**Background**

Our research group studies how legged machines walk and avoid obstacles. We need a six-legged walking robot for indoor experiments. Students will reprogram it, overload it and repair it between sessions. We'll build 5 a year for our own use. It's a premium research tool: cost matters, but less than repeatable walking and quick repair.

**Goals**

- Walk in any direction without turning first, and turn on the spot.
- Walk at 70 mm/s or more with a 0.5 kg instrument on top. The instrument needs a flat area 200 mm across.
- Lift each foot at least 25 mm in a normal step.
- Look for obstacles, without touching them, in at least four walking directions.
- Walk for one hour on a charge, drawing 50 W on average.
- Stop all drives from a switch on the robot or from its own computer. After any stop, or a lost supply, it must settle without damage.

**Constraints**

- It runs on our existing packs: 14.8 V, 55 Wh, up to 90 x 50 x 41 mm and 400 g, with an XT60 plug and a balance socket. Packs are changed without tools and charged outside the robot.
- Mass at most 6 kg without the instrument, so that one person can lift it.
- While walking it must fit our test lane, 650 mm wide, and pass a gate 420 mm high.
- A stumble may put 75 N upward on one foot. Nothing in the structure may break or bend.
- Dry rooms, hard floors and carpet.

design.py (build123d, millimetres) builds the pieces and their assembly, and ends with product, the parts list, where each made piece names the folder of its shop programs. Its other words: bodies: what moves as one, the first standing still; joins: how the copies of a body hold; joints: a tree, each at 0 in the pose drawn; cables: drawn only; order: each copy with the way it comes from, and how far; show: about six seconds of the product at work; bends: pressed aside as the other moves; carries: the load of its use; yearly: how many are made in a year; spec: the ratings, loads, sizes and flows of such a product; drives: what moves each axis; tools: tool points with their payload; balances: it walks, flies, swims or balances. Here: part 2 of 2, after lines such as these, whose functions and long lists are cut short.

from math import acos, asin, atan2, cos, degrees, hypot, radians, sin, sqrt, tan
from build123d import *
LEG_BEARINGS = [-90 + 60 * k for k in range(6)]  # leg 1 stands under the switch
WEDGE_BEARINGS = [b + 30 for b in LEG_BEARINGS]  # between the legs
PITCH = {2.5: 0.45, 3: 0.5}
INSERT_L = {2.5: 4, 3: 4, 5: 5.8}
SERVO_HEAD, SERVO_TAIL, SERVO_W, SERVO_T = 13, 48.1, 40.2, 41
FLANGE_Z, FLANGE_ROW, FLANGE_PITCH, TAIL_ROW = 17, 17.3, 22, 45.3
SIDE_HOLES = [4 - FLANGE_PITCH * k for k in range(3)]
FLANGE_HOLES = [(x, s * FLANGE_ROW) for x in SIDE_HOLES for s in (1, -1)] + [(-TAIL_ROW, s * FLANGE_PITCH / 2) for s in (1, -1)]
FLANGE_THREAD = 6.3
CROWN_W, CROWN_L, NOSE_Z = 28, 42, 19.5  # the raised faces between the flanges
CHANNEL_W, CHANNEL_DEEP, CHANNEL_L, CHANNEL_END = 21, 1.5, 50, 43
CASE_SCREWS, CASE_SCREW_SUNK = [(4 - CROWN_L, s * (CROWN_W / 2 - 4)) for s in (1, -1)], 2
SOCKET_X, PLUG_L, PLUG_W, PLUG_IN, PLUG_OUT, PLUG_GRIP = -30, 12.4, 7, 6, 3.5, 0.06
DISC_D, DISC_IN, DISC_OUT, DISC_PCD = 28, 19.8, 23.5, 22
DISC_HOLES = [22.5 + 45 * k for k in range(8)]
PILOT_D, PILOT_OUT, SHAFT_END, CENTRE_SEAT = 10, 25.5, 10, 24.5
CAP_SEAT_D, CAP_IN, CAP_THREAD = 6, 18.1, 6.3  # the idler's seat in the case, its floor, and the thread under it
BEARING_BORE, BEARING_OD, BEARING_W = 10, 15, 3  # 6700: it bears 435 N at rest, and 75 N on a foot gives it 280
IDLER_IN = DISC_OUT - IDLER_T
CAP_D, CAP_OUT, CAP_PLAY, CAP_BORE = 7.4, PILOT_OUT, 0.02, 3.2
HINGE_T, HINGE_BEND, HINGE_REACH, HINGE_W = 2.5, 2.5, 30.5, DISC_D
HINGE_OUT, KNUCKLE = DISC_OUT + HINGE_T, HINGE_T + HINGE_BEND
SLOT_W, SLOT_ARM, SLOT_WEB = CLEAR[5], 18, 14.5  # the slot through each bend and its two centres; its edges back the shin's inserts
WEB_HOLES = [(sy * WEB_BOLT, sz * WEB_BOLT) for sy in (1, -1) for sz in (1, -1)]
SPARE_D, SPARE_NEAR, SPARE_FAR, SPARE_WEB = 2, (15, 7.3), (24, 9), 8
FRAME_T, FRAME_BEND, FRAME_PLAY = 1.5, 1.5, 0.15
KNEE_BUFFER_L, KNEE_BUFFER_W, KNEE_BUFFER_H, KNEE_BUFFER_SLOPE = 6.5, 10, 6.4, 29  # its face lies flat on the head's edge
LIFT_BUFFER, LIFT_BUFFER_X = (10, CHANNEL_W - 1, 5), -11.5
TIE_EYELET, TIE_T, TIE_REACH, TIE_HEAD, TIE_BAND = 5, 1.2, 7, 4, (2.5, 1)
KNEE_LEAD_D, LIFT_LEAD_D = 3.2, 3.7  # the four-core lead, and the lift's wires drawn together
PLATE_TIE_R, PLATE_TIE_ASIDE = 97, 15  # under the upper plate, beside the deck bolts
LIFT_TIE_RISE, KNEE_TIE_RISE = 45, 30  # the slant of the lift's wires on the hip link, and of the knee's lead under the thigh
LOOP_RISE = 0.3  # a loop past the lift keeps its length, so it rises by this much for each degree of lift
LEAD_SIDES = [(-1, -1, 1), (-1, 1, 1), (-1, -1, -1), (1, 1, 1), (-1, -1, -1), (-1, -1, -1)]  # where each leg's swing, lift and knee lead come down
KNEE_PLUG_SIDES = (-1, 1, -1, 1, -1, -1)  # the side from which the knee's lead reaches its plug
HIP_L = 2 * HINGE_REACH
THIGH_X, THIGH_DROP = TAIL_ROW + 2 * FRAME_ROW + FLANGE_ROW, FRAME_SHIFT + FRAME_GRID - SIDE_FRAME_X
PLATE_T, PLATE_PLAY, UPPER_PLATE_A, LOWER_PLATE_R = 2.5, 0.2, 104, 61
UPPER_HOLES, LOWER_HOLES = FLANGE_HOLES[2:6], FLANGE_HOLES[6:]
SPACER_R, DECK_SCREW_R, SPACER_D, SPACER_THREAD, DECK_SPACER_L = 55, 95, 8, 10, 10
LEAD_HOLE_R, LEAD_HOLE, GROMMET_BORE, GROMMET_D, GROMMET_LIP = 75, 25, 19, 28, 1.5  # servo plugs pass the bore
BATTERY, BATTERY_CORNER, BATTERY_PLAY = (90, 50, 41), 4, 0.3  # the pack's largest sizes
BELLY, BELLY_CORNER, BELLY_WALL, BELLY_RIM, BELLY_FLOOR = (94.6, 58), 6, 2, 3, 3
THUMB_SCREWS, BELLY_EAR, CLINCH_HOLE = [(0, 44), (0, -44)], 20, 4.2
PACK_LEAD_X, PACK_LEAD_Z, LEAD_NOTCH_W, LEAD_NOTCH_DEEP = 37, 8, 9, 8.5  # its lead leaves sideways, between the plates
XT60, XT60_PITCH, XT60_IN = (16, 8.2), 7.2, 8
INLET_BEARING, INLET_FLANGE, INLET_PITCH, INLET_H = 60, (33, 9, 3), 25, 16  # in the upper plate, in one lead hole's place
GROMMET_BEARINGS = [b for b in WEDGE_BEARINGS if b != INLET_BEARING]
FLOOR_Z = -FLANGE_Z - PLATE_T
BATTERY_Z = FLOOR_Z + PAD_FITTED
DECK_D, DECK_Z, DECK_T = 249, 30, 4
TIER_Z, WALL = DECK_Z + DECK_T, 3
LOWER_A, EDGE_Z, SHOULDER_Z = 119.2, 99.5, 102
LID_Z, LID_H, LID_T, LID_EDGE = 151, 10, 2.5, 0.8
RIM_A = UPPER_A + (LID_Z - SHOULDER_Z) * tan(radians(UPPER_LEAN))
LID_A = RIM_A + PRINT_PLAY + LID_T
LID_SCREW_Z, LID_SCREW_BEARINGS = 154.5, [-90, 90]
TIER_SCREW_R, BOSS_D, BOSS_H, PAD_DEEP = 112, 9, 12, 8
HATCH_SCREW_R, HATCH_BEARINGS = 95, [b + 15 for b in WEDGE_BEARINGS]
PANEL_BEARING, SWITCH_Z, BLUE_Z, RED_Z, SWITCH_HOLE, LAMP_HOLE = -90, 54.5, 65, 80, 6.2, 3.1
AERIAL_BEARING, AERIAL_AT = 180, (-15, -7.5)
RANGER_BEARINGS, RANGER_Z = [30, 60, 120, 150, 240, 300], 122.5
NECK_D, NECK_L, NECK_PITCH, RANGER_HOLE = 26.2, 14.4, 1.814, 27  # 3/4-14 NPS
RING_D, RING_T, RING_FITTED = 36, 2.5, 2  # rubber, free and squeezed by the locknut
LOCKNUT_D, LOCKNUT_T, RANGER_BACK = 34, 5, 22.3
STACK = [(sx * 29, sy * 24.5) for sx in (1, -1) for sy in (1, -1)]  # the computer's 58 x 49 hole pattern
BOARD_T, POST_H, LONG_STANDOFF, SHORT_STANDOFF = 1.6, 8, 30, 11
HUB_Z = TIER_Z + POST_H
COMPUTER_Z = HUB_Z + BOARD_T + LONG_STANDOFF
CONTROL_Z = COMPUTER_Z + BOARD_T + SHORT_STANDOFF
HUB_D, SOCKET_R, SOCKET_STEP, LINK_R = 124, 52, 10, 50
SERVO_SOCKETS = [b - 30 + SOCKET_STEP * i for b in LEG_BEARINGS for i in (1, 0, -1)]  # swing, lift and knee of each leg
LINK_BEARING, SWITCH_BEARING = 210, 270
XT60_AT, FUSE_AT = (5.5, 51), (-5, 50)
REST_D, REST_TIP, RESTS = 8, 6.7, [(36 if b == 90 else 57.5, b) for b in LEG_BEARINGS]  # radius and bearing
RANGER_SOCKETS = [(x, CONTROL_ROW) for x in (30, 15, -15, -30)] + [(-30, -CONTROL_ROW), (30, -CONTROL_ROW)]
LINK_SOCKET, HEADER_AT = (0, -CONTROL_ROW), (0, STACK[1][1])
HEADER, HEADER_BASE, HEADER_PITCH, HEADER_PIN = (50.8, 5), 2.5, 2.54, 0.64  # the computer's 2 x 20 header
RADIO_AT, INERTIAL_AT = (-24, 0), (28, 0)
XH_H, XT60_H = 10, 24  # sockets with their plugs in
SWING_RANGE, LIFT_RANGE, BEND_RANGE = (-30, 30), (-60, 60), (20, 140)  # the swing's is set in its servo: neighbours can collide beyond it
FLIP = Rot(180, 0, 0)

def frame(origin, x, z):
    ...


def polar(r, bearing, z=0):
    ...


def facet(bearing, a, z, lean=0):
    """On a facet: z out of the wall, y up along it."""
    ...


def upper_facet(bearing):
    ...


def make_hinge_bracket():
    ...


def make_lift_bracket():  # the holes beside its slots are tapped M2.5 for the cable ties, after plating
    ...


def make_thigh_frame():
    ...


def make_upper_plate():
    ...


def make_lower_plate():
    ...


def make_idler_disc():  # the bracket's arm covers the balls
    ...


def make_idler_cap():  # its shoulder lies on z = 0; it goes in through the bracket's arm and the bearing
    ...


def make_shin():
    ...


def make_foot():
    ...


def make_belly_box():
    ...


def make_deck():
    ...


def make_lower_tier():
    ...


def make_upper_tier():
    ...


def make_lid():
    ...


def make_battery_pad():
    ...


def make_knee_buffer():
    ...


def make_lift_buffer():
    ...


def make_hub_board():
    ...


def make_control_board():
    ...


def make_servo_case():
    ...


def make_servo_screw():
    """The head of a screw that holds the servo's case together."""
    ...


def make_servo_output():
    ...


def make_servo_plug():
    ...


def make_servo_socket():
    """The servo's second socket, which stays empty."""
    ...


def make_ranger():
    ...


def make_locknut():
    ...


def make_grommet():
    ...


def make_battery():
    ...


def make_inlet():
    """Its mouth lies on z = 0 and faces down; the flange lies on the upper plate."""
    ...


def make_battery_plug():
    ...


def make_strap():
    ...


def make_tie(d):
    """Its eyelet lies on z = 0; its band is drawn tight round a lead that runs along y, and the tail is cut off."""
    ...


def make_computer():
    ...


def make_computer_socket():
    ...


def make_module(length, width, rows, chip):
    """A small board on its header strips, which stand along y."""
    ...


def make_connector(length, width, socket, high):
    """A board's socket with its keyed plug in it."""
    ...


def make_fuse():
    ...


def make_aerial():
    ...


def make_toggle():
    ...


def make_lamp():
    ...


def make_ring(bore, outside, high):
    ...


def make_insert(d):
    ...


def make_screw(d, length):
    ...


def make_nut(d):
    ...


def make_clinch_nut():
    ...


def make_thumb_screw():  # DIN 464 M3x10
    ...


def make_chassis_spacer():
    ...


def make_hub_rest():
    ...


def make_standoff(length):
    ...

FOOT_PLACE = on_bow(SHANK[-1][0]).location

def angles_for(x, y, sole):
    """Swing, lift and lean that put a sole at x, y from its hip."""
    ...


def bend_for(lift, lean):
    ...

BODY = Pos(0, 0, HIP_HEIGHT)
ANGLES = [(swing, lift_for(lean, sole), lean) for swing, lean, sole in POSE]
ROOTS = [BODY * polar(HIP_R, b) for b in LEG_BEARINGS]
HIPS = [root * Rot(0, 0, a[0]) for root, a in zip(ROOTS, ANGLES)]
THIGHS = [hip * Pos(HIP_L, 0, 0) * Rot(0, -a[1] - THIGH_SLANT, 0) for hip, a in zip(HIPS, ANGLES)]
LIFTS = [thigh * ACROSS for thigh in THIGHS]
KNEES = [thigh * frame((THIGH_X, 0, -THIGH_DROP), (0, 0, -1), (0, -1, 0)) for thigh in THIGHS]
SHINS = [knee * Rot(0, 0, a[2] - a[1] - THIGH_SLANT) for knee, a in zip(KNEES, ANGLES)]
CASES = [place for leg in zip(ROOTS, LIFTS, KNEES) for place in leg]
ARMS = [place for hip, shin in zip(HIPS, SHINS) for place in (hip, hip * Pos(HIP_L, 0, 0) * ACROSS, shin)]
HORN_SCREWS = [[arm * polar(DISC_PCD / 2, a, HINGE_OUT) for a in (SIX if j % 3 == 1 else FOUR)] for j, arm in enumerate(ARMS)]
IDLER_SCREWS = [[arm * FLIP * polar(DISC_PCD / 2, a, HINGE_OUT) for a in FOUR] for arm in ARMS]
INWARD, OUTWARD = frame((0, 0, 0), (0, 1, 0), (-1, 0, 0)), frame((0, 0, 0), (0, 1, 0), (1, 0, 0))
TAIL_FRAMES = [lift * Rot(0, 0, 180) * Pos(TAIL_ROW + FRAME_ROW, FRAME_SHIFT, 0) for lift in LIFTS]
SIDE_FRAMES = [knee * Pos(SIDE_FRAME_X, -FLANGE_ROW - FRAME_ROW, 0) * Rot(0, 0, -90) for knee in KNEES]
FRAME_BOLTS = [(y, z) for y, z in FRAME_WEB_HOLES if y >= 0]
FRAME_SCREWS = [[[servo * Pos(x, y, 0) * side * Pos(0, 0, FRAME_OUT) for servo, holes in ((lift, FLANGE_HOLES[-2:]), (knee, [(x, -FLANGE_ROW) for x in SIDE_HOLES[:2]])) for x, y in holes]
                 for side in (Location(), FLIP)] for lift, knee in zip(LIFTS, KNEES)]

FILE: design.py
SOCKETS = [Pos(SOCKET_X, s * SERVO_W / 2, 0) * Rot(-90 * s, 0, 0) for s in (1, -1)]
PLUGS, SPARE_SOCKETS = [[case * SOCKETS[(j % 3 == 0 and LEAD_SIDES[j // 3][0] < 0) != spare] for j, case in enumerate(CASES)] for spare in (False, True)]
KNEE_BUFFERS = [lift * FLIP * Pos(-CHANNEL_END, SERVO_W / 2 - CHANNEL_DEEP, -KNEE_BUFFER_W / 2) for lift in LIFTS]
LIFT_BUFFERS = [lift * Pos(LIFT_BUFFER_X, SERVO_W / 2 - CHANNEL_DEEP) * Rot(-90, 0, 0) for lift in LIFTS]


def wedge(k, side):
    """The gap on that side of a leg, from the body's axis outward."""
    return BODY * Rot(0, 0, LEG_BEARINGS[k] + 30 * side)


def tie_under(place, x, y, z, side):
    """On a face that looks down, with its band to that side of the screw."""
    return place * frame((x, side * y, z), (0, side, 0), (0, 0, -1))


def tie_beside(link, x, y, z, side, up, rise=0):
    """On a link's side, with its band above (1) or below (-1) the screw, for a lead that rises outward at that angle."""
    return link * Pos(x, side * y, z) * Rot(0, -rise, 0) * frame((0, 0, 0), (0, 0, up), (0, side, 0))


HIP_TIE_X = HIP_L - SPARE_FAR[0]
LIFT_TIES = [[tie_under(wedge(k, s), PLATE_TIE_R, -PLATE_TIE_ASIDE, FLANGE_Z, s), tie_beside(HIPS[k], HIP_TIE_X, HINGE_OUT, SPARE_FAR[1], s, -1, LIFT_TIE_RISE),
              tie_beside(THIGHS[k], -SIDE_HOLES[2], FLANGE_Z, FLANGE_ROW, s, 1)] for k, (_, s, _) in enumerate(LEAD_SIDES)]
KNEE_TIES = [[tie_under(ROOTS[k], SIDE_HOLES[1], FLANGE_ROW, -FLANGE_Z, s), tie_beside(HIPS[k], HIP_TIE_X, HINGE_OUT, -SPARE_FAR[1], s, -1),
              tie_beside(THIGHS[k], -SIDE_HOLES[1], FLANGE_Z, -FLANGE_ROW, s, -1, KNEE_TIE_RISE),
              tie_beside(THIGHS[k], THIGH_X + FLANGE_ROW, FLANGE_Z, -THIGH_DROP - SIDE_HOLES[1], KNEE_PLUG_SIDES[k], 1)] for k, (_, _, s) in enumerate(LEAD_SIDES)]
SHIN_SCREWS = [shin * Pos(HINGE_REACH, 0, s * SLOT_WEB) * INWARD for shin in SHINS for s in (1, -1)]
SPACERS, DECK_SCREWS = [[BODY * polar(r, b) for b in WEDGE_BEARINGS] for r in (SPACER_R, DECK_SCREW_R)]
TIER_SCREWS = [BODY * polar(TIER_SCREW_R, b, TIER_Z) * FLIP for b in WEDGE_BEARINGS]
HATCH_SCREWS = [BODY * polar(HATCH_SCREW_R, b, SHOULDER_Z) for b in HATCH_BEARINGS]
LID_SCREWS = [BODY * facet(b, RIM_A, LID_SCREW_Z) for b in LID_SCREW_BEARINGS]
RANGERS = [BODY * upper_facet(b) for b in RANGER_BEARINGS]
AERIAL = BODY * upper_facet(AERIAL_BEARING) * Pos(*AERIAL_AT)
TOGGLE = BODY * facet(PANEL_BEARING, LOWER_A, SWITCH_Z) * Rot(0, 0, 90)
BLUE, RED = [BODY * facet(PANEL_BEARING, LOWER_A - WALL - 1, z) for z in (BLUE_Z, RED_Z)]
INLET = BODY * polar(LEAD_HOLE_R, INLET_BEARING, FLANGE_Z) * Rot(0, 0, 90)
HUB, ON_CONTROL = BODY * Pos(0, 0, HUB_Z + BOARD_T), BODY * Pos(0, 0, CONTROL_Z + BOARD_T)
HUB_LINK, HUB_PANEL = [HUB * polar(LINK_R, b) * Rot(0, 0, 90) for b in (LINK_BEARING, SWITCH_BEARING)]
HUB_XT60 = HUB * Pos(*XT60_AT) * Rot(0, 0, 90)


if __name__ == "__main__":
    case, output, plug, socket = make_servo_case(), make_servo_output(), make_servo_plug(), make_servo_socket()
    bracket, lift_bracket, thigh_frame, shin, foot = make_hinge_bracket(), make_lift_bracket(), make_thigh_frame(), make_shin(), make_foot()
    idler, cap, case_screw = make_idler_disc(), make_idler_cap(), make_servo_screw()
    inner, outer = make_ring(BEARING_BORE, 12.4, BEARING_W), make_ring(12.5, BEARING_OD, BEARING_W)
    knee_buffer, lift_buffer, lift_tie, knee_tie = make_knee_buffer(), make_lift_buffer(), make_tie(LIFT_LEAD_D), make_tie(KNEE_LEAD_D)
    long_spacer, short_spacer, grommet = make_chassis_spacer(), make_ring(3.2, SPACER_D, DECK_SPACER_L), make_grommet()
    washer, clinch_nut, thumb_screw, rest = make_ring(3.2, 7, 0.5), make_clinch_nut(), make_thumb_screw(), make_hub_rest()
    ranger, ring, locknut, lamp = make_ranger(), make_ring(NECK_D, RING_D, RING_T), make_locknut(), make_lamp()
    screw = {size: make_screw(*size) for size in ((2.5, 5), (2.5, 6), (2.5, 8), (3, 8), (3, 10), (3, 12), (3, 20), (5, 8))}
    insert = {d: make_insert(d) for d in INSERT_L}
    nut, large_nut = make_nut(2.5), make_nut(3)
    post, long_standoff, short_standoff = make_standoff(POST_H), make_standoff(LONG_STANDOFF), make_standoff(SHORT_STANDOFF)
    spox4, xh = make_connector(PLUG_L, 4.9, 6, XH_H), {pins: make_connector(2.5 * pins + 2.4, 5.8, 7, XH_H) for pins in (4, 6, 9)}
    assembly = Compound(children=[
        BODY * Pos(0, 0, FLANGE_Z) * make_upper_plate(),  # Upper plate-1
        BODY * Pos(0, 0, FLOOR_Z) * make_lower_plate(),  # Lower plate-1
        *[BODY * polar(LEAD_HOLE_R, b, FLANGE_Z + PLATE_T / 2) * grommet for b in GROMMET_BEARINGS],  # Grommet
        *[place * long_spacer for place in SPACERS],  # Chassis spacer
        *[place * Pos(0, 0, FLANGE_Z + PLATE_T) * short_spacer for place in DECK_SCREWS],  # Deck spacer
        *[place * Pos(0, 0, FLANGE_Z + PLATE_T + DECK_SPACER_L) * washer for place in DECK_SCREWS],  # Deck washer
        BODY * make_belly_box(),  # Belly box-1
        BODY * Pos(0, 0, DECK_Z) * make_deck(),  # Deck-1
        BODY * make_lower_tier(),  # Lower tier-1
        BODY * make_upper_tier(),  # Upper tier-1
        BODY * make_lid(),  # Lid-1
        *[place * case for place in CASES],  # Servo case
        *[place * output for place in ARMS],  # Servo output
        *[place * socket for place in SPARE_SOCKETS],  # Servo socket
        *[place * FLIP * Pos(x, y, SERVO_T / 2 - CASE_SCREW_SUNK) * case_screw for place in CASES for x, y in CASE_SCREWS],  # Servo screw
        *[place * bracket for j, place in enumerate(ARMS) if j % 3 != 1],  # Hinge bracket
        *[place * lift_bracket for place in ARMS[1::3]],  # Lift bracket
        *[place * FLIP * Pos(0, 0, IDLER_IN) * idler for place in ARMS],  # Idler disc
        *[place * FLIP * Pos(0, 0, IDLER_IN) * outer for place in ARMS],  # Idler bearing outer ring
        *[place * FLIP * Pos(0, 0, IDLER_IN) * inner for place in CASES],  # Idler bearing inner ring
        *[place * FLIP * Pos(0, 0, NOSE_Z) * cap for place in CASES],  # Idler cap
        *[place * FLIP * Pos(0, 0, CAP_OUT) * screw[3, 12] for place in CASES],  # Idler cap screw
        *[place * Pos(0, 0, CENTRE_SEAT) * screw[3, 8] for place in ARMS],  # Centre screw
        *[place * screw[2.5, 6] for joint in HORN_SCREWS for place in joint],  # Output disc screw
        *[place * screw[2.5, 6] for joint in IDLER_SCREWS for place in joint],  # Idler disc screw
        *[hip * Pos(HINGE_REACH - HINGE_T, y, z) * INWARD * screw[2.5, 8] for hip in HIPS for y, z in WEB_HOLES],  # Hip bolt
        *[hip * Pos(HINGE_REACH + HINGE_T, y, z) * OUTWARD * nut for hip in HIPS for y, z in WEB_HOLES],  # Hip nut
        *[place * thigh_frame for pair in zip(TAIL_FRAMES, SIDE_FRAMES) for place in pair],  # Thigh frame
        *[place * Pos(-FRAME_T, y, z) * INWARD * screw[2.5, 6] for place in TAIL_FRAMES for y, z in FRAME_BOLTS],  # Frame bolt
        *[place * Pos(FRAME_T, y, z) * OUTWARD * nut for place in TAIL_FRAMES for y, z in FRAME_BOLTS],  # Frame nut
        *[place * screw[2.5, 6] for leg in FRAME_SCREWS for side in leg for place in side],  # Frame screw
        *[place * plug for place in PLUGS],  # Servo plug
        *[place * knee_buffer for place in KNEE_BUFFERS],  # Knee buffer
        *[place * lift_buffer for place in LIFT_BUFFERS],  # Lift buffer
        *[place * lift_tie for leg in LIFT_TIES for place in leg],  # Lift lead tie
        *[place * knee_tie for leg in KNEE_TIES for place in leg],  # Knee lead tie
        *[place * Pos(0, 0, TIE_T) * screw[2.5, 5] for lift, knee in zip(LIFT_TIES, KNEE_TIES) for place in lift + knee],  # Tie screw
        *[place * shin for place in SHINS],  # Shin
        *[place * FOOT_PLACE * foot for place in SHINS],  # Foot
        *[place * insert[5] for place in SHIN_SCREWS],  # Shin insert
        *[place * Pos(0, 0, HINGE_T) * screw[5, 8] for place in SHIN_SCREWS],  # Shin screw
        *[root * Pos(x, y, FLANGE_Z + PLATE_T) * screw[2.5, 8] for root in ROOTS for x, y in UPPER_HOLES],  # Upper plate screw
        *[root * Pos(x, y, FLOOR_Z) * FLIP * screw[2.5, 8] for root in ROOTS for x, y in LOWER_HOLES],  # Lower plate screw
        *[place * side * Pos(0, 0, FLANGE_Z + PLATE_T) * screw[3, 10] for side in (Location(), FLIP) for place in SPACERS],  # Spacer screw
        *[BODY * Pos(x, y, -FLANGE_Z) * clinch_nut for x, y in THUMB_SCREWS],  # Belly nut
        *[BODY * Pos(x, y, FLOOR_Z - BELLY_FLOOR) * FLIP * thumb_screw for x, y in THUMB_SCREWS],  # Belly screw
        INLET * make_inlet(),  # Battery inlet-1
        *[INLET * Pos(s * INLET_PITCH / 2, 0) * FLIP * screw[2.5, 6] for s in (1, -1)],  # Inlet screw
        INLET * make_battery_plug(),  # Battery plug-1
        *[place * Pos(0, 0, TIER_Z) * screw[3, 20] for place in DECK_SCREWS],  # Deck bolt
        *[place * Pos(0, 0, FLANGE_Z) * FLIP * large_nut for place in DECK_SCREWS],  # Deck nut
        *[place * insert[3] for place in TIER_SCREWS + HATCH_SCREWS + LID_SCREWS],  # Shell insert
        *[place * Pos(0, 0, DECK_T) * screw[3, 10] for place in TIER_SCREWS],  # Lower tier screw
        *[place * Pos(0, 0, WALL) * screw[3, 8] for place in HATCH_SCREWS],  # Upper tier screw
        *[place * Pos(0, 0, LID_A - RIM_A) * screw[3, 8] for place in LID_SCREWS],  # Lid screw
        *[place * Pos(0, 0, RING_FITTED) * ranger for place in RANGERS],  # Ranger
        *[place * ring for place in RANGERS],  # Ranger washer
        *[place * Pos(0, 0, -WALL - LOCKNUT_T) * locknut for place in RANGERS],  # Ranger locknut
        TOGGLE * make_toggle(),  # Power switch-1
        TOGGLE * make_nut(6),  # Switch nut-1
        BLUE * lamp,  # Blue lamp-1
        RED * lamp,  # Red lamp-1
        AERIAL * Pos(0, 0, -WALL - 1) * make_aerial(),  # Aerial-1
        AERIAL * Pos(0, 0, -WALL - 1) * FLIP * screw[3, 8],  # Aerial screw-1
        AERIAL * large_nut,  # Aerial nut-1
        BODY * Pos(0, 0, FLOOR_Z) * make_battery_pad(),  # Battery pad-1
        BODY * Pos(0, 0, BATTERY_Z) * make_battery(),  # Battery-1
        BODY * Pos(0, 0, FLOOR_Z - BELLY_FLOOR) * make_strap(),  # Battery strap-1
        *[BODY * Pos(x, y, TIER_Z) * insert[2.5] for x, y in STACK],  # Post insert
        *[BODY * Pos(x, y, TIER_Z) * post for x, y in STACK],  # Hub post
        *[BODY * polar(r, b, TIER_Z) * FLIP * rest for r, b in RESTS],  # Hub rest
        BODY * Pos(0, 0, HUB_Z) * make_hub_board(),  # Hub board-1
        *[HUB * polar(SOCKET_R, b) * spox4 for b in SERVO_SOCKETS],  # Leg connector
        HUB_XT60 * make_connector(*XT60, 16, XT60_H),  # Battery connector-1
        HUB * Pos(*FUSE_AT) * make_fuse(),  # Fuse-1
        HUB_PANEL * xh[6],  # Panel connector-1
        *[place * xh[9] for place in (HUB_LINK, ON_CONTROL * Pos(*LINK_SOCKET))],  # Link connector
        *[HUB * Pos(x, y) * long_standoff for x, y in STACK],  # Long standoff
        BODY * Pos(0, 0, COMPUTER_Z) * make_computer(),  # Computer-1
        *[BODY * Pos(x, y, COMPUTER_Z + BOARD_T) * short_standoff for x, y in STACK],  # Short standoff
        BODY * Pos(0, 0, CONTROL_Z) * make_control_board(),  # Control board-1
        BODY * Pos(*HEADER_AT, COMPUTER_Z + BOARD_T + HEADER_BASE) * make_computer_socket(),  # Computer socket-1
        *[ON_CONTROL * Pos(x, y) * xh[4] for x, y in RANGER_SOCKETS],  # Ranger connector
        ON_CONTROL * Pos(*RADIO_AT) * make_module(27.6, 24.4, (-11, 11), 16),  # Radio-1
        ON_CONTROL * Pos(*INERTIAL_AT) * make_module(21, 16, (-6.5,), 4),  # Inertial module-1
        *[ON_CONTROL * Pos(x, y) * screw[2.5, 6] for x, y in STACK],  # Board screw
    ])

# ---------------------------------------------------------------- the product
UP_Z, DOWN_Z = [0, 0, 1], [0, 0, -1]
JOINT_NAMES = ("swing", "lift", "knee")


def at(place, x=0, y=0, z=0):
    return [round(v, 3) for v in (place * Pos(x, y, z)).position]


def way(place, x=0, y=0, z=1):
    return [round(v, 5) for v in (place * Pos(x, y, z)).position - place.position]


def some(name, count, set_number=0):
    """The copies of a piece that come in sets of count."""
    return [f"{name}-{set_number * count + n + 1}" for n in range(count)]


def put(copies, direction, travel=20):
    return {"put": copies, "from": direction, "travel": travel}


def horn_screws(j):
    first = sum(map(len, HORN_SCREWS[:j]))
    return [f"Output disc screw-{first + n + 1}" for n in range(len(HORN_SCREWS[j]))]


def bracket_of(j):
    return f"Lift bracket-{j // 3 + 1}" if j % 3 == 1 else f"Hinge bracket-{j - (j + 1) // 3 + 1}"


def with_case(j):
    return [f"{name}-{j + 1}" for name in ("Servo case", "Servo socket", "Servo plug", "Idler bearing inner ring", "Idler cap", "Idler cap screw")] + some("Servo screw", 2, j)


def with_arm(j):
    return [bracket_of(j)] + [f"{name}-{j + 1}" for name in ("Servo output", "Idler disc", "Idler bearing outer ring", "Centre screw")] + horn_screws(j) + some("Idler disc screw", 4, j)


def servo(j):
    return [f"Servo case-{j + 1}", f"Servo output-{j + 1}", f"Servo socket-{j + 1}", *some("Servo screw", 2, j)]


def ties(k):
    """A leg's ties, each with its screw, its place and its link: 0 the chassis, 1 the hip link, 2 the thigh."""
    names = some("Lift lead tie", 3, k) + some("Knee lead tie", 4, k)
    return list(zip(names, some("Tie screw", 7, k), LIFT_TIES[k] + KNEE_TIES[k], (0, 1, 2, 0, 1, 2, 2)))


def ties_on(k, link):
    return [name for tie, screw, _, on in ties(k) if on == link for name in (tie, screw)]


def tie_steps(k, link):
    return [put([name], way(place), 10) for tie, screw, place, on in ties(k) if on == link for name in (tie, screw)]


# A servo gives 5.3 N m and 64 rpm at 18.5 V, and so 4.2 N m and 51 rpm on the pack's 14.8 V. Its maker allows a fifth of the 5.3 for good. It has no brake.
bodies, joints, drives = {"body": []}, [], []
for k, (swing, lift, lean) in enumerate(ANGLES):
    j, n = 3 * k, k + 1
    bodies[f"hip {n}"] = with_arm(j) + with_arm(j + 1) + some("Hip bolt", 4, k) + some("Hip nut", 4, k) + ties_on(k, 1)
    bodies[f"thigh {n}"] = (with_case(j + 1) + with_case(j + 2) + some("Thigh frame", 2, k) + some("Frame bolt", 4, k) + some("Frame nut", 4, k)
                            + some("Frame screw", 8, k) + [f"Knee buffer-{n}", f"Lift buffer-{n}"] + ties_on(k, 2))
    bodies[f"shin {n}"] = with_arm(j + 2) + [f"Shin-{n}", f"Foot-{n}"] + some("Shin insert", 2, k) + some("Shin screw", 2, k)
    chain = ["body", f"hip {n}", f"thigh {n}", f"shin {n}"]
    for i, (limits, now) in enumerate(((SWING_RANGE, swing), (LIFT_RANGE, lift), (BEND_RANGE, bend_for(lift, lean)))):
        name = f"{JOINT_NAMES[i]} {n}"
        joints.append({"name": name, "type": "hinge", "on": chain[i], "moves": chain[i + 1], "at": at(CASES[j + i]), "axis": way(CASES[j + i], z=-1 if i else 1),
                       "range": [round(v - now, 1) for v in limits]})
        drives.append({"joint": name, "by": servo(j + i)[:2], "rated": 1.06, "peak": 4.2, "speed": 306})


def hinge_steps(j, group):
    """A bracket comes over the servo and drops on the output's pilot; the idler slides in under its other arm, with 0.5 to spare, and the cap centres it."""
    n, place = j + 1, CASES[j]
    return [{"put": [group], "path": [way(place, z=PILOT_OUT - DISC_OUT + 0.2), way(ARMS[j], 60, 0, 0)]},
            put(horn_screws(j) + [f"Centre screw-{n}"], way(place)),
            {"group": f"idler {n}", "steps": [{"put": [f"Idler disc-{n}"]}, put([f"Idler bearing outer ring-{n}", f"Idler bearing inner ring-{n}"], way(place), 10)]},
            put([f"@idler {n}"], way(place, 0, -1 if j % 3 == 1 else 1, 0), 60),
            put([f"Idler cap-{n}"], way(place, z=-1)),
            put([f"Idler cap screw-{n}"] + some("Idler disc screw", 4, j), way(place, z=-1))]


def leg_steps(k):
    j, n = 3 * k, k + 1
    frame_screws, along = some("Frame screw", 8, k), way(THIGHS[k], 1, 0, 0)
    back, up_shin = way(THIGHS[k], -1, 0, 0), way(SHINS[k], -1, 0, 0)
    hip = [{"put": [bracket_of(j)]}, put([bracket_of(j + 1)], way(HIPS[k], 1, 0, 0)),
           put(some("Hip bolt", 4, k), way(HIPS[k], -1, 0, 0)), put(some("Hip nut", 4, k), way(HIPS[k], 1, 0, 0)), *tie_steps(k, 1)]
    lower = [{"put": [f"Shin-{n}"]}, put(some("Shin insert", 2, k), up_shin), put([f"Foot-{n}"], way(SHINS[k] * FOOT_PLACE)),
             put([bracket_of(j + 2)], up_shin), put(some("Shin screw", 2, k), up_shin, 55)]
    thigh = [{"put": [f"Thigh frame-{2 * k + 1}"]}, put([f"Thigh frame-{2 * k + 2}"], along), put(some("Frame bolt", 4, k), back), put(some("Frame nut", 4, k), along),
             put(servo(j + 1), back), put(servo(j + 2), along),
             put(frame_screws[:2] + frame_screws[6:], way(LIFTS[k])), put(frame_screws[2:6], way(KNEES[k])),
             put([f"Knee buffer-{n}"], way(THIGHS[k], z=-1)), put([f"Lift buffer-{n}"], way(THIGHS[k]))]
    return [{"group": f"leg {n}", "steps": [*thigh, {"group": f"hip link {n}", "steps": hip}, *hinge_steps(j + 1, f"@hip link {n}"),
                                            {"group": f"lower leg {n}", "steps": lower}, *hinge_steps(j + 2, f"@lower leg {n}"), *tie_steps(k, 2)]},
            *hinge_steps(j, f"@leg {n}")]


HUB_PARTS = some("Leg connector", 18) + ["Battery connector-1", "Fuse-1", "Panel connector-1", "Link connector-1"]
CONTROL_PARTS = ["Link connector-2", *some("Ranger connector", len(RANGERS)), "Radio-1", "Inertial module-1"]
SHELL_INSERTS = some("Shell insert", 14)
PANEL_OUT, PANEL_IN = way(TOGGLE), way(TOGGLE, z=-1)

order = [
    {"put": ["Upper plate-1"]}, put(some("Grommet", len(GROMMET_BEARINGS)) + ["Battery inlet-1"], UP_Z), put(some("Inlet screw", 2), DOWN_Z),
    put(some("Chassis spacer", 6), DOWN_Z), put(some("Spacer screw", 6), UP_Z),
    *[put(servo(3 * k), way(root, 1, 0, 0), 60) for k, root in enumerate(ROOTS)],
    put(some("Upper plate screw", 24), UP_Z),
    {"group": "floor", "steps": [{"put": ["Lower plate-1"]}, put(some("Belly nut", 2), UP_Z)]},
    put(["@floor"], DOWN_Z, 30), put(some("Lower plate screw", 12) + some("Spacer screw", 6, 1), DOWN_Z),
    *[step for k in range(6) for step in leg_steps(k) + tie_steps(k, 0)],
    put(some("Deck spacer", 6), UP_Z), put(some("Deck washer", 6), UP_Z),
    {"group": "deck", "steps": [{"put": ["Deck-1"]}, put(some("Post insert", 4) + some("Hub rest", 6), UP_Z), put(some("Hub post", 4), UP_Z)]},
    put(["@deck"], UP_Z, 60), put(some("Deck bolt", 6), UP_Z, 35), put(some("Deck nut", 6), DOWN_Z),
    {"group": "hub", "steps": [{"put": ["Hub board-1"]}, put(HUB_PARTS, UP_Z)]},
    put(["@hub"], UP_Z, 40), put(some("Long standoff", 4), UP_Z),
    # The inlet's lead comes up to the hub first. Then each servo's lead goes down through deck and grommet, one plug at a time,
    # and its ties are drawn tight with the leg at the ends of its ranges.
    *[{"put": [f"Servo plug-{3 * k + 1}"], "path": [way(PLUGS[3 * k], z=10), way(wedge(k, LEAD_SIDES[k][0]), 60, 0, 0)]} for k in range(6)],
    *[put([f"Servo plug-{j + 1}"], way(place), 12) for j, place in enumerate(PLUGS) if j % 3],
    put(["Computer-1"], UP_Z), put(some("Short standoff", 4), UP_Z),
    {"group": "controller", "steps": [{"put": ["Control board-1"]}, put(CONTROL_PARTS, UP_Z), put(["Computer socket-1"], DOWN_Z)]},
    put(["@controller"], UP_Z), put(some("Board screw", 4), UP_Z),
    {"group": "lower shell", "steps": [{"put": ["Lower tier-1"]}, put(SHELL_INSERTS[:6], DOWN_Z), put(SHELL_INSERTS[6:12], UP_Z),
                                       put(["Power switch-1", "Blue lamp-1", "Red lamp-1"], PANEL_IN, 25), put(["Switch nut-1"], PANEL_OUT)]},
    put(["@lower shell"], UP_Z, 100), put(some("Lower tier screw", 6), DOWN_Z),

    {"group": "upper shell", "steps": [
        {"put": ["Upper tier-1"]},
        *[put([name], way(place)) for name, place in zip(SHELL_INSERTS[12:], LID_SCREWS)],
        *[step for n, place in enumerate(RANGERS, 1) for step in (put([f"Ranger washer-{n}"], way(place)), put([f"Ranger-{n}"], way(place), 30),
                                                                  put([f"Ranger locknut-{n}"], way(place, z=-1), 25))],
        put(["Aerial-1"], way(AERIAL, z=-1)), put(["Aerial screw-1"], way(AERIAL, z=-1)), put(["Aerial nut-1"], way(AERIAL))]},
    put(["@upper shell"], UP_Z, 60), put(some("Upper tier screw", 6), UP_Z, 70),
    put(["Lid-1"], UP_Z),
    *[put([name], way(place)) for name, place in zip(some("Lid screw", 2), LID_SCREWS)],
    # The pack is changed from below, without tools: pull its plug, between legs 3 and 4, and undo two thumb screws; the lead and the plug follow
    # the box out through the bay. It is charged outside the robot.
    {"group": "belly", "steps": [{"put": ["Belly box-1"]}, put(["Battery pad-1"], UP_Z), put(["Battery-1"], UP_Z, 60), {"put": ["Battery strap-1"], "in_place": "threaded"}]},
    put(["@belly"], DOWN_Z, 70), put(some("Belly screw", 2), DOWN_Z),
    {"put": ["Battery plug-1"], "path": [[0, 0, -XT60_IN - 4], way(INLET, 0, -60, 0)]},
]

# Nuts, and screws that go into metal, take medium threadlocker (not the thumb screws); screws that go into inserts have a nylon patch, since threadlocker cracks ABS.
joins = [
    *[[f"Idler bearing outer ring-{n}", f"Idler disc-{n}", "press"] for n in range(1, 19)],
    *[[f"Servo plug-{n}", f"Servo case-{n}", "press"] for n in range(1, 19)],  # a friction latch
    *[[f"Foot-{n}", f"Shin-{n}", "snap"] for n in range(1, 7)],
    *[[name, "Lower plate-1", "press"] for name in some("Belly nut", 2)],
    ["Battery plug-1", "Battery inlet-1", "press"],  # held by its contacts' springs
    *[[name, "Deck-1", "glue"] for name in some("Hub rest", 6)],
    *[[f"{name}-{k + 1}", f"Servo case-{3 * k + 2}", "glue"] for k in range(6) for name in ("Knee buffer", "Lift buffer")],
    *[[name, f"Shin-{k + 1}", "press"] for k in range(6) for name in some("Shin insert", 2, k)],  # all inserts are melted in
    *[[name, "Lower tier-1" if n < 12 else "Upper tier-1", "press"] for n, name in enumerate(SHELL_INSERTS)],
    *[[name, "Deck-1", "press"] for name in some("Post insert", 4)],
    *[[name, "Hub board-1", "solder"] for name in HUB_PARTS],  # only the sockets are soldered; plugs and fuse pull out
    *[[name, "Control board-1", "solder"] for name in CONTROL_PARTS + ["Computer socket-1"]],  # likewise; the two modules plug into soldered strips
    ["Blue lamp-1", "Lower tier-1", "glue"], ["Red lamp-1", "Lower tier-1", "glue"], ["Battery pad-1", "Belly box-1", "glue"],
]


def via(body, place, point, direction):
    return [body, at(place, *point), way(place, *direction)]


def lead(d, colour, *through):
    return {"d": d, "finish": f"{colour} plastic", "through": list(through)}


LIFT_WIRES = [(2.4, "black", (-0.65, 0)), (1.2, "#c8283c", (1.1, 0.6)), (1.2, "#9a7cc0", (1.1, -0.6))]  # power pair and bus wires, and their places in the bundle


def station(body, place, point, heading, across):
    """A place on a lead's way: z along the lead, x toward across."""
    along = Vector(heading).normalized()
    return body, place * frame(point, Vector(across) - along * along.dot(Vector(across)), along)


def in_tie(body, tie, d, sense):
    return station(body, tie, (TIE_REACH, 0, TIE_HEAD + d / 2), (0, sense, 0), UP_Z)


def leg_lead(d, colour, stations, offset=(0, 0)):
    return lead(d, colour, *[via(body, place, offset, UP_Z) for body, place in stations])


def down_from_hub(j, out, aside):
    """From a servo's socket on the hub, over and down through the grommet on its lead's side."""
    k, side, top = j // 3, LEAD_SIDES[j // 3][j % 3], HUB_Z + BOARD_T + XH_H
    socket, hole = BODY * polar(SOCKET_R, SERVO_SOCKETS[j], top), wedge(k, side) * Pos(LEAD_HOLE_R + out, -side * aside, top)
    over = (station("body", BODY * Rot(0, 0, SERVO_SOCKETS[j] + 30), (LEAD_HOLE_R + out, 0, top + (14, 26, 27)[j % 3]), (0, 1, 0), UP_Z) if side > 0 else
            station("body", Pos((socket.position + hole.position) / 2), (0, 0, (14, 15, 10.5)[j % 3]), hole.position - socket.position, UP_Z))
    return [station("body", socket, (0, 0, 0), UP_Z, (-1, 0, 0)), over, *[station("body", hole, (0, 0, z - top), DOWN_Z, (1, 0, 0)) for z in (top, FLANGE_Z + PLATE_T + 1)]]


def leg_leads(k):
    # Each loop crosses one joint, from tie to tie, and is cut long enough for its whole range. The ties stand 41 to 81 apart past the swing, and 29 to 67
    # past the lift. The knee's lead has 118 and 101 there, and bends to R12 at the least; the lift's wires have 100 and 80, and bend to R9.5. That is over
    # 3.5 diameters for the lead and for each wire. The loops hang free; their middle points ride on the links
    hip, thigh, j, on_hip, on_thigh = HIPS[k], THIGHS[k], 3 * k, f"hip {k + 1}", f"thigh {k + 1}"
    (_, s, n), last, sideways = LEAD_SIDES[k], KNEE_PLUG_SIDES[k], (0, 1, 0)
    loops = hip * Pos(HIP_L, 0, 0) * Rot(0, -ANGLES[k][1] / 2, 0) * Pos(0, 0, LOOP_RISE * ANGLES[k][1])  # past the lift, half way between its two links
    lift = [*down_from_hub(j + 1, -1, 2), station("body", wedge(k, s), (LEAD_HOLE_R + 8, -s * 3.5, FLANGE_Z - 5.8), (1, -s * 0.3, 0), DOWN_Z),
            in_tie("body", LIFT_TIES[k][0], LIFT_LEAD_D, s),
            station(on_hip, hip, (10, s * 46, -24), (1, s * 0.3, -0.2), (0, s, 0)), in_tie(on_hip, LIFT_TIES[k][1], LIFT_LEAD_D, -s),
            station(on_hip, loops, (-4, s * 41, 36), (1, -s * 0.4, 0.6), (0, s, 0)), in_tie(on_thigh, LIFT_TIES[k][2], LIFT_LEAD_D, s),
            station(on_thigh, thigh, (50, s * 13, 29), (0, -s, 0.6), (1, 0, 0)), station(on_thigh, thigh, (39, s * 1.5, 34), (-1, -s * 0.3, 0), UP_Z),
            station(on_thigh, PLUGS[j + 1], (0, 0, PLUG_OUT), DOWN_Z, (1, 0, 0))]
    # The knee's lead leaves its plug straight and turns back to its last tie in a half circle
    along_thigh = ([((55, n * 26, -6), (1, 0, 0.4))] if n == last else
                   [((47, n * 25, 3), (0.4, 0, 1)), ((51, 0, 26), (0, last, 0)), ((66, last * 28, 13), (1, 0, -0.6))])
    knee = [*down_from_hub(j + 2, -5, 4), station("body", ROOTS[k], (-43, n * 31, -6), (0.3, -n * 0.15, -1), sideways), in_tie("body", KNEE_TIES[k][0], KNEE_LEAD_D, n),
            station(on_hip, hip, (2, n * 25, -53), (0.1, n, -1), sideways), station(on_hip, hip, (9, n * 44, -53), (0.5, n * 0.9, 1), sideways),
            in_tie(on_hip, KNEE_TIES[k][1], KNEE_LEAD_D, -n),
            station(on_hip, loops, (-7.5, n * 35, -41), (0.1, 0, -1), sideways), station(on_thigh, loops, (10, n * 28, -53), (0.9, -n * 0.4, 0.3), sideways),
            in_tie(on_thigh, KNEE_TIES[k][2], KNEE_LEAD_D, -n),
            *[station(on_thigh, thigh, point, heading, (1, 1, 0)) for point, heading in along_thigh], in_tie(on_thigh, KNEE_TIES[k][3], KNEE_LEAD_D, last),
            station(on_thigh, thigh, (THIGH_X + 35, last * 11.5, 5.5), (0, -last, 0.2), UP_Z), station(on_thigh, PLUGS[j + 2], (0, 0, PLUG_OUT), DOWN_Z, (1, 0, 0))]
    swing = [*down_from_hub(j, 4.5, 5.5), station("body", PLUGS[j], (0, 0, PLUG_OUT), DOWN_Z, (1, 0, 0))]
    return [leg_lead(KNEE_LEAD_D, "black", swing), *[leg_lead(d, colour, lift, offset) for d, colour, offset in LIFT_WIRES], leg_lead(KNEE_LEAD_D, "black", knee)]


def panel_wires(place, leg, half_pitch, first_pin):
    """Two wires from a part on the switch facet to their pins in the hub's panel connector."""
    return [lead(1.2, colour, via("body", place, (s * half_pitch, 0, -leg), DOWN_Z), via("body", HUB_PANEL, (2.5 * (first_pin + i - 2.5), -12, XH_H + 13 + 2 * first_pin), (0, 1, 0)),
                 via("body", HUB_PANEL, (2.5 * (first_pin + i - 2.5), 0, XH_H), DOWN_Z)) for i, (s, colour) in enumerate(((-1, "red"), (1, "black")))]


def pack_wires(colour, pole):
    """One pole, from the pack's side to its plug, above the guard all the way, and from the inlet to the hub."""
    x, pack_x = pole * XT60_PITCH / 2, PACK_LEAD_X - pole * 2
    return [lead(3.6, colour, via("body", BODY, (pack_x, BATTERY[1] / 2, PACK_LEAD_Z), (0, 1, 0)), via("body", BODY, (pack_x, 52 + pole * 2, -12), (0, 1, 0)),
                 via("body", INLET, (x, 0, -INLET_H), UP_Z)),
            lead(3.6, colour, via("body", INLET, (x, 0, INLET_H), UP_Z), via("body", INLET, (x, 0, HUB_Z + XT60_H - FLANGE_Z), UP_Z),
                 via("body", HUB_XT60, (x + 7, -16, XT60_H + 16), (-0.45, 1, 0)), via("body", HUB_XT60, (x, 0, XT60_H), DOWN_Z))]


# Rails
#   Pack: four cells, 14.8 V and 16.8 V when full, inside the servos' 12 to 18.5 V; 3.7 Ah, 60 A. Its 4 mm2 lead plugs into the XT60 inlet between
#     the chassis plates, where a hand can isolate it from outside; a second such lead runs from the inlet to the hub's 40 A fuse.
#   Servo rail: the pack's voltage, 8 A at the gait's peak, 40 A with all eighteen stalled. Four P-channel transistors on the hub switch it, on in 3 ms
#     and off in microseconds. Their gate line runs through the controller's enable and the panel toggle in series, so either one cuts all the drives.
#     A fifth transistor then shorts the dead rail through 0.22 ohm. The motors brake through their bridges' diodes (1.8 A in all), so the robot sinks
#     at 80 mm/s at most and meets its buffers with 0.06 J of the fall's 3.2.
#   Logic rail, 5 V 1 A: the hub's step-down converter, ahead of the servo switch, behind its own fuse, transistor, diode and reservoir. The toggle
#     wakes it; after a stop the controller holds it until the computer has shut down. The blue lamp shows it. The controller lights the red lamp
#     for a fault or a low pack, and then sits the robot down on its knee buffers (lift 50, knee 138) before it cuts the drives.
#   Sensor rail, 3.3 V 0.1 A: the control board's regulator, for the microcontroller, rangers, radio and inertial module.
# Loads
#   Each servo has its own H-bridge and position sensor, no brake, and takes 2.4 A at stall on a full pack; its own overload and heat limits end a stall.
#     Each has its own socket and 3 A fuse on the hub and its own plug-to-plug lead (3 A plugs, 0.34 mm2): ground, supply and the RS-485 pair.
#     Swing and knee leads are four-core; the lift lead is a black power pair with a red and a violet bus wire.
#   Each ranger: a four-core lead (3.3 V, ground, trigger, range) to its own socket on the control board, which fires them in turn.
#   Hub to control board: 5 V, ground, RS-485, the pack's voltage, enable, hold, the toggle's state and the red lamp.
#   Computer: the control board plugs onto its header (5 V, ground and SPI).
#   Radio: plugged on the control board, with a coaxial lead to its aerial.
cables = [
    *[cable for k in range(6) for cable in leg_leads(k)],
    *pack_wires("red", 1), *pack_wires("black", -1),
    *panel_wires(TOGGLE, 18, 4, 0), *panel_wires(BLUE, 4, 1.25, 2), *panel_wires(RED, 4, 1.25, 4),
    *[lead(2.4, "grey", via("body", place, (0, 0, RING_FITTED - RANGER_BACK), DOWN_Z), via("body", ON_CONTROL, (x, y, XH_H), DOWN_Z)) for place, (x, y) in zip(RANGERS, RANGER_SOCKETS)],
    lead(4, "grey", via("body", HUB_LINK, (0, 0, XH_H), UP_Z), via("body", ON_CONTROL, (-38, -48, -5), (0.1, -0.3, 1)),
         via("body", ON_CONTROL, (-17, -45, XH_H + 16), (1, 0.4, 0)), via("body", ON_CONTROL, (*LINK_SOCKET, XH_H), DOWN_Z)),
    lead(1.2, "black", via("body", AERIAL, (0, 22, -WALL - 1), DOWN_Z), via("body", ON_CONTROL, (*RADIO_AT, 9), DOWN_Z)),
]


HEADING, STEP_HEIGHT, TURN, BEAT = 60, 30, 30, 0.3
STANCE, HALF_STRIDE = 120, 25


def stand(*tripods):
    """Joint values that put each tripod's feet (ahead, round, up) from their neutral places."""
    move = {}
    for k, bearing in enumerate(LEG_BEARINGS):
        ahead, around, up = tripods[k % 2]
        swing, lift, lean = angles_for(STANCE + ahead * cos(radians(HEADING - bearing)), around + ahead * sin(radians(HEADING - bearing)), up)
        was = ANGLES[k]
        for name, value in zip(JOINT_NAMES, (swing - was[0], lift - was[1], bend_for(lift, lean) - bend_for(*was[1:]))):
            move[f"{name} {k + 1}"] = round(value, 1)
    return move


MIDDLE, RAISED, AHEAD, BEHIND = (0, 0, 0), (0, 0, STEP_HEIGHT), (HALF_STRIDE, 0, 0), (-HALF_STRIDE, 0, 0)
STRIDE = [stand(BEHIND, AHEAD), stand(RAISED, MIDDLE), stand(AHEAD, BEHIND), stand(MIDDLE, RAISED)]
PIVOT = [stand((0, -TURN, 0), (0, TURN, 0)), stand(RAISED, MIDDLE), stand((0, TURN, 0), (0, -TURN, 0)), stand(MIDDLE, RAISED)]
show = [*[{"move": move, "seconds": BEAT, "steady": True} for move in 3 * STRIDE + PIVOT],
        {"move": {"swing 2": 30, "lift 2": 25, "knee 2": -60}, "seconds": 0.6}, {"move": {"swing 2": -30}, "seconds": 0.5},
        {"move": {joint["name"]: 0 for joint in joints}, "seconds": 0.6}]

IVORY = "#e2ddcc plastic"
SERVO = "Dynamixel RX-64 bus servo, 14.8 V 2.1 A (12 to 18.5 V), 200:1, 4.2 N m"
TIE = "screw-mount cable tie 2.5 x 100 with an eyelet for M2.5"
IDLER_BEARING = "ball bearing 6700, open and greased, 10x15x3"


def thread(male, d, pitch, x, y, z0, z1):
    return {"male": male, "d": d, "pitch": pitch, "from": [x, y, z0], "to": [x, y, z1]}


def standoff(length):
    return {"bought": f"hexagon standoff M2.5x{length}, male-female", "material": "brass C360", "finish": "brass",
            "threads": [thread(True, 2.5, PITCH[2.5], 0, 0, 0, -6), thread(False, 2.5, PITCH[2.5], 0, 0, length, length - 7)]}


def steel(name, finish="stainless steel"):
    return {"bought": name, "finish": finish}


def unit(name, finish, grams, material="PA6", **more):
    return {"bought": name, "finish": finish, "material": material, "grams": grams, **more}


product = {
    "name": "Six-legged walking robot",
    "yearly": 5,
    "pieces": {
        "Upper plate": {"folder": "upper_plate", "material": "aluminium 6061-T6", "finish": "aluminium"},
        "Lower plate": {"folder": "lower_plate", "material": "aluminium 6061-T6", "finish": "aluminium"},
        "Hinge bracket": {"folder": "hinge_bracket", "material": "aluminium 5052-H32", "finish": "aluminium"},
        "Lift bracket": {"folder": "lift_bracket", "material": "steel S420MC", "finish": "zinc steel"},
        "Thigh frame": {"folder": "thigh_frame", "material": "aluminium 5052-H32", "finish": "aluminium"},
        "Idler disc": {"folder": "idler_disc", "material": "aluminium 6061-T6", "finish": "aluminium"},
        "Idler cap": {"folder": "idler_cap", "material": "aluminium 6061-T6", "finish": "aluminium"},
        "Belly box": {"folder": "belly_box", "material": "ABS", "finish": IVORY},
        "Deck": {"folder": "deck", "material": "ABS", "finish": IVORY},
        "Lower tier": {"folder": "lower_tier", "material": "ABS", "finish": IVORY},
        "Upper tier": {"folder": "upper_tier", "material": "ABS", "finish": IVORY},
        "Lid": {"folder": "lid", "material": "ABS", "finish": IVORY},
        "Shin": {"folder": "shin", "material": "ABS", "finish": IVORY},
        "Foot": {"folder": "foot", "material": "rubber NR", "finish": "black rubber"},
        "Knee buffer": {"folder": "knee_buffer", "material": "rubber NR", "finish": "black rubber"},
        "Lift buffer": {"folder": "lift_buffer", "material": "rubber NR", "finish": "black rubber"},
        "Battery pad": {"folder": "battery_pad", "material": "foam", "finish": "black foam"},
        "Hub board": {"folder": "hub_board", "material": "FR4", "finish": "green plastic"},
        "Control board": {"folder": "control_board", "material": "FR4", "finish": "green plastic"},
        "Servo case": unit(SERVO, "#141416 plastic", 116, "PA6-GF30", threads=[
            *[thread(False, 2.5, PITCH[2.5], x, y, s * FLANGE_Z, s * (FLANGE_Z - FLANGE_THREAD)) for x, y in FLANGE_HOLES for s in (1, -1)],
            thread(False, 3, PITCH[3], 0, 0, -CAP_IN, CAP_THREAD - CAP_IN)]),
        "Servo output": unit(SERVO, "aluminium", 9, "aluminium 6061-T6", threads=[
            *[thread(False, 2.5, PITCH[2.5], *at(polar(DISC_PCD / 2, a))[:2], DISC_OUT, DISC_IN) for a in DISC_HOLES],
            thread(False, 3, PITCH[3], 0, 0, CENTRE_SEAT, PILOT_OUT - 11)]),
        "Servo socket": unit(SERVO, "#f0ead8 plastic", 0.3),
        "Servo screw": unit(SERVO, "zinc steel", 0.1, "mild steel S235"),
        "Servo plug": unit("keyed servo plug, 4 pins at 2.5 mm, 3 A", "#f0ead8 plastic", 0.6),
        "Idler bearing outer ring": unit(IDLER_BEARING, "steel", 0.9, "bearing steel 100Cr6"),
        "Idler bearing inner ring": unit(IDLER_BEARING, "steel", 0.5, "bearing steel 100Cr6"),
        "Ranger": unit("weatherproof ultrasonic ranger, 42 kHz, 3.3 V 3 mA, 3/4-14 NPS", "#a4a8b0 plastic", 40, "PVC",
                       threads=[thread(True, NECK_D, NECK_PITCH, 0, 0, 0, -NECK_L)]),
        "Grommet": unit("open rubber grommet for a 25 mm hole", "black rubber", 2, "rubber EPDM"),
        "Lift lead tie": unit(f"{TIE}, drawn to {LIFT_LEAD_D}", "black plastic", 0.2),
        "Knee lead tie": unit(f"{TIE}, drawn to {KNEE_LEAD_D}", "black plastic", 0.2),
        "Ranger washer": unit("sealing washer 3/4 inch", "black rubber", 1, "rubber NBR"),
        "Ranger locknut": unit("ribbed locknut 3/4-14 NPS, hand-tight", "grey plastic", 2, threads=[thread(False, NECK_D, NECK_PITCH, 0, 0, 0, LOCKNUT_T)]),
        "Power switch": unit("miniature toggle switch, 30 V 3 A, M6x0.75 bush", "chrome", 4, "brass C360", threads=[thread(True, 6, 0.75, 0, 0, 5, -WALL)]),
        "Switch nut": unit("panel nut M6x0.75", "chrome", 0.4, "brass C360", threads=[thread(False, 6, 0.75, 0, 0, 0, 1.6)]),
        "Blue lamp": {"bought": "LED 3", "finish": "#4f8cff plastic"},
        "Red lamp": {"bought": "LED 3", "finish": "#c0182a plastic"},
        "Aerial": unit("2.4 GHz strip aerial with coaxial lead", "black plastic", 2, "FR4"),
        "Battery": unit("hard-case lithium-polymer battery 4S 14.8 V 3700 mAh 55 Wh, 60 A, with balance socket, and a protection board that reads its thermistor", "#27407a plastic", 400, "PVC"),
        "Battery strap": unit("hook-and-loop strap 16 mm", "black fabric", 3, "fabric", flexible=True),
        "Computer": unit("single-board computer 65 x 56, 5 V 2.5 W", "#1d6b3c plastic", 29, "FR4"),
        "Radio": unit("serial radio module 2.4 GHz, 3.3 V 50 mA, on header strips", "#2352a0 plastic", 5, "FR4"),
        "Inertial module": unit("six-axis inertial sensor module, 3.3 V 4 mA, on a header strip", "#7a1f2b plastic", 3, "FR4"),
        "Leg connector": unit("Molex SPOX socket and keyed servo plug, 4 pins, 3 A", "white plastic", 0.7),
        "Link connector": unit("JST XH socket and keyed plug, 9 pins, 3 A", "white plastic", 1.5),
        "Panel connector": unit("JST XH socket and keyed plug, 6 pins, 3 A", "white plastic", 1),
        "Computer socket": unit("socket strip, 2 x 20 pins at 2.54 mm", "black plastic", 3),
        "Ranger connector": unit("JST XH socket and keyed plug, 4 pins, 3 A", "white plastic", 0.7),
        "Battery connector": unit("XT60 socket and keyed plug, 60 A", "yellow plastic", 7),
        "Battery inlet": unit("XT60 panel socket with two M2.5 nuts in its flange, 60 A", "yellow plastic", 6,
                              threads=[thread(False, 2.5, PITCH[2.5], s * INLET_PITCH / 2, 0, PLATE_T, PLATE_T + INLET_FLANGE[2]) for s in (1, -1)]),
        "Battery plug": unit("XT60 plug on the pack's lead, 60 A", "yellow plastic", 4),
        "Fuse": unit("ATO blade fuse 40 A 32 V in its holder", "orange plastic", 6),
        "Chassis spacer": {"bought": f"round standoff M3x{2 * FLANGE_Z}, female-female, {SPACER_D} across", "material": "aluminium 6061-T6", "finish": "aluminium",
                           "threads": [thread(False, 3, PITCH[3], 0, 0, s * FLANGE_Z, s * (FLANGE_Z - SPACER_THREAD)) for s in (1, -1)]},
        "Deck spacer": {"bought": f"round spacer for M3, {SPACER_D} x {DECK_SPACER_L}", "material": "aluminium 6061-T6", "finish": "aluminium"},
        "Deck washer": steel("ISO7089 M3"),
        "Hub rest": {"bought": f"FOOT {REST_D}x{POST_H}"},
        "Hub post": standoff(POST_H),
        "Long standoff": standoff(LONG_STANDOFF),
        "Short standoff": standoff(SHORT_STANDOFF),
        "Output disc screw": steel("ISO4762 M2.5x6"),
        "Idler disc screw": steel("ISO4762 M2.5x6"),
        "Centre screw": steel("ISO4762 M3x8"),
        "Idler cap screw": steel("ISO4762 M3x12"),
        "Tie screw": steel("ISO4762 M2.5x5", "blackened steel"),
        "Hip bolt": steel("ISO4762 M2.5x8"),
        "Hip nut": steel("ISO4032 M2.5"),
        "Frame bolt": steel("ISO4762 M2.5x6"),
        "Frame nut": steel("ISO4032 M2.5"),
        "Frame screw": steel("ISO4762 M2.5x6"),
        "Upper plate screw": steel("ISO4762 M2.5x8"),
        "Lower plate screw": steel("ISO4762 M2.5x8"),
        "Spacer screw": steel("ISO4762 M3x10"),
        "Board screw": steel("ISO4762 M2.5x6"),
        "Deck bolt": steel("ISO4762 M3x20"),
        "Deck nut": steel("ISO4032 M3"),
        "Belly screw": unit("knurled thumb screw DIN 464 M3x10", "stainless steel", 4, "stainless steel 303", threads=[thread(True, 3, PITCH[3], 0, 0, 0, -10)]),
        "Belly nut": {"bought": "CLINCH M3"},
        "Inlet screw": steel("ISO4762 M2.5x6"),
        "Lower tier screw": steel("ISO4762 M3x10"),
        "Upper tier screw": steel("ISO4762 M3x8"),
        "Aerial screw": steel("ISO4762 M3x8"),
        "Aerial nut": steel("ISO4032 M3"),
        "Lid screw": steel("ISO4762 M3x8", "blackened steel"),
        "Shin screw": steel("ISO4762 M5x8", "blackened steel"),
        "Shin insert": unit("heat-set insert M5 x 5.8 for a 6.4 mm hole", "brass", 0.8, "brass C360",
                            threads=[thread(False, 5, 0.8, 0, 0, 0, -INSERT_L[5])]),
        "Shell insert": {"bought": "INSERT M3x4"},
        "Post insert": {"bought": "INSERT M2.5x4"},
    },
    "bodies": bodies,
    "joints": joints,
    "drives": drives,
    "joins": joins,
    "bends": [[f"Knee buffer-{n}", f"Shin-{n}"] for n in range(1, 7)],
    "cables": cables,
    "order": order,
    "show": show,
    "balances": True,  # it walks; with the drives cut it sinks on its shorted motors, down to the buffers
    "tools": [{"on": "Lid-1", "at": at(BODY, z=LID_Z + LID_H), "payload_kg": 0.5}],
    "carries": [{"on": ["Lid-1"], "newtons": 5}],
    "spec": {"grams": 5400,
             "volts": 14.8, "watts": 50, "run_hours": 1,
             "loads": [{"on": "Foot-1", "newtons": 75, "way": UP_Z}, {"joint": "lift 1", "newton_metres": 5.3}, {"joint": "knee 1", "newton_metres": 5.3},
                       {"joint": "swing 1", "newton_metres": 5.3}]},
}
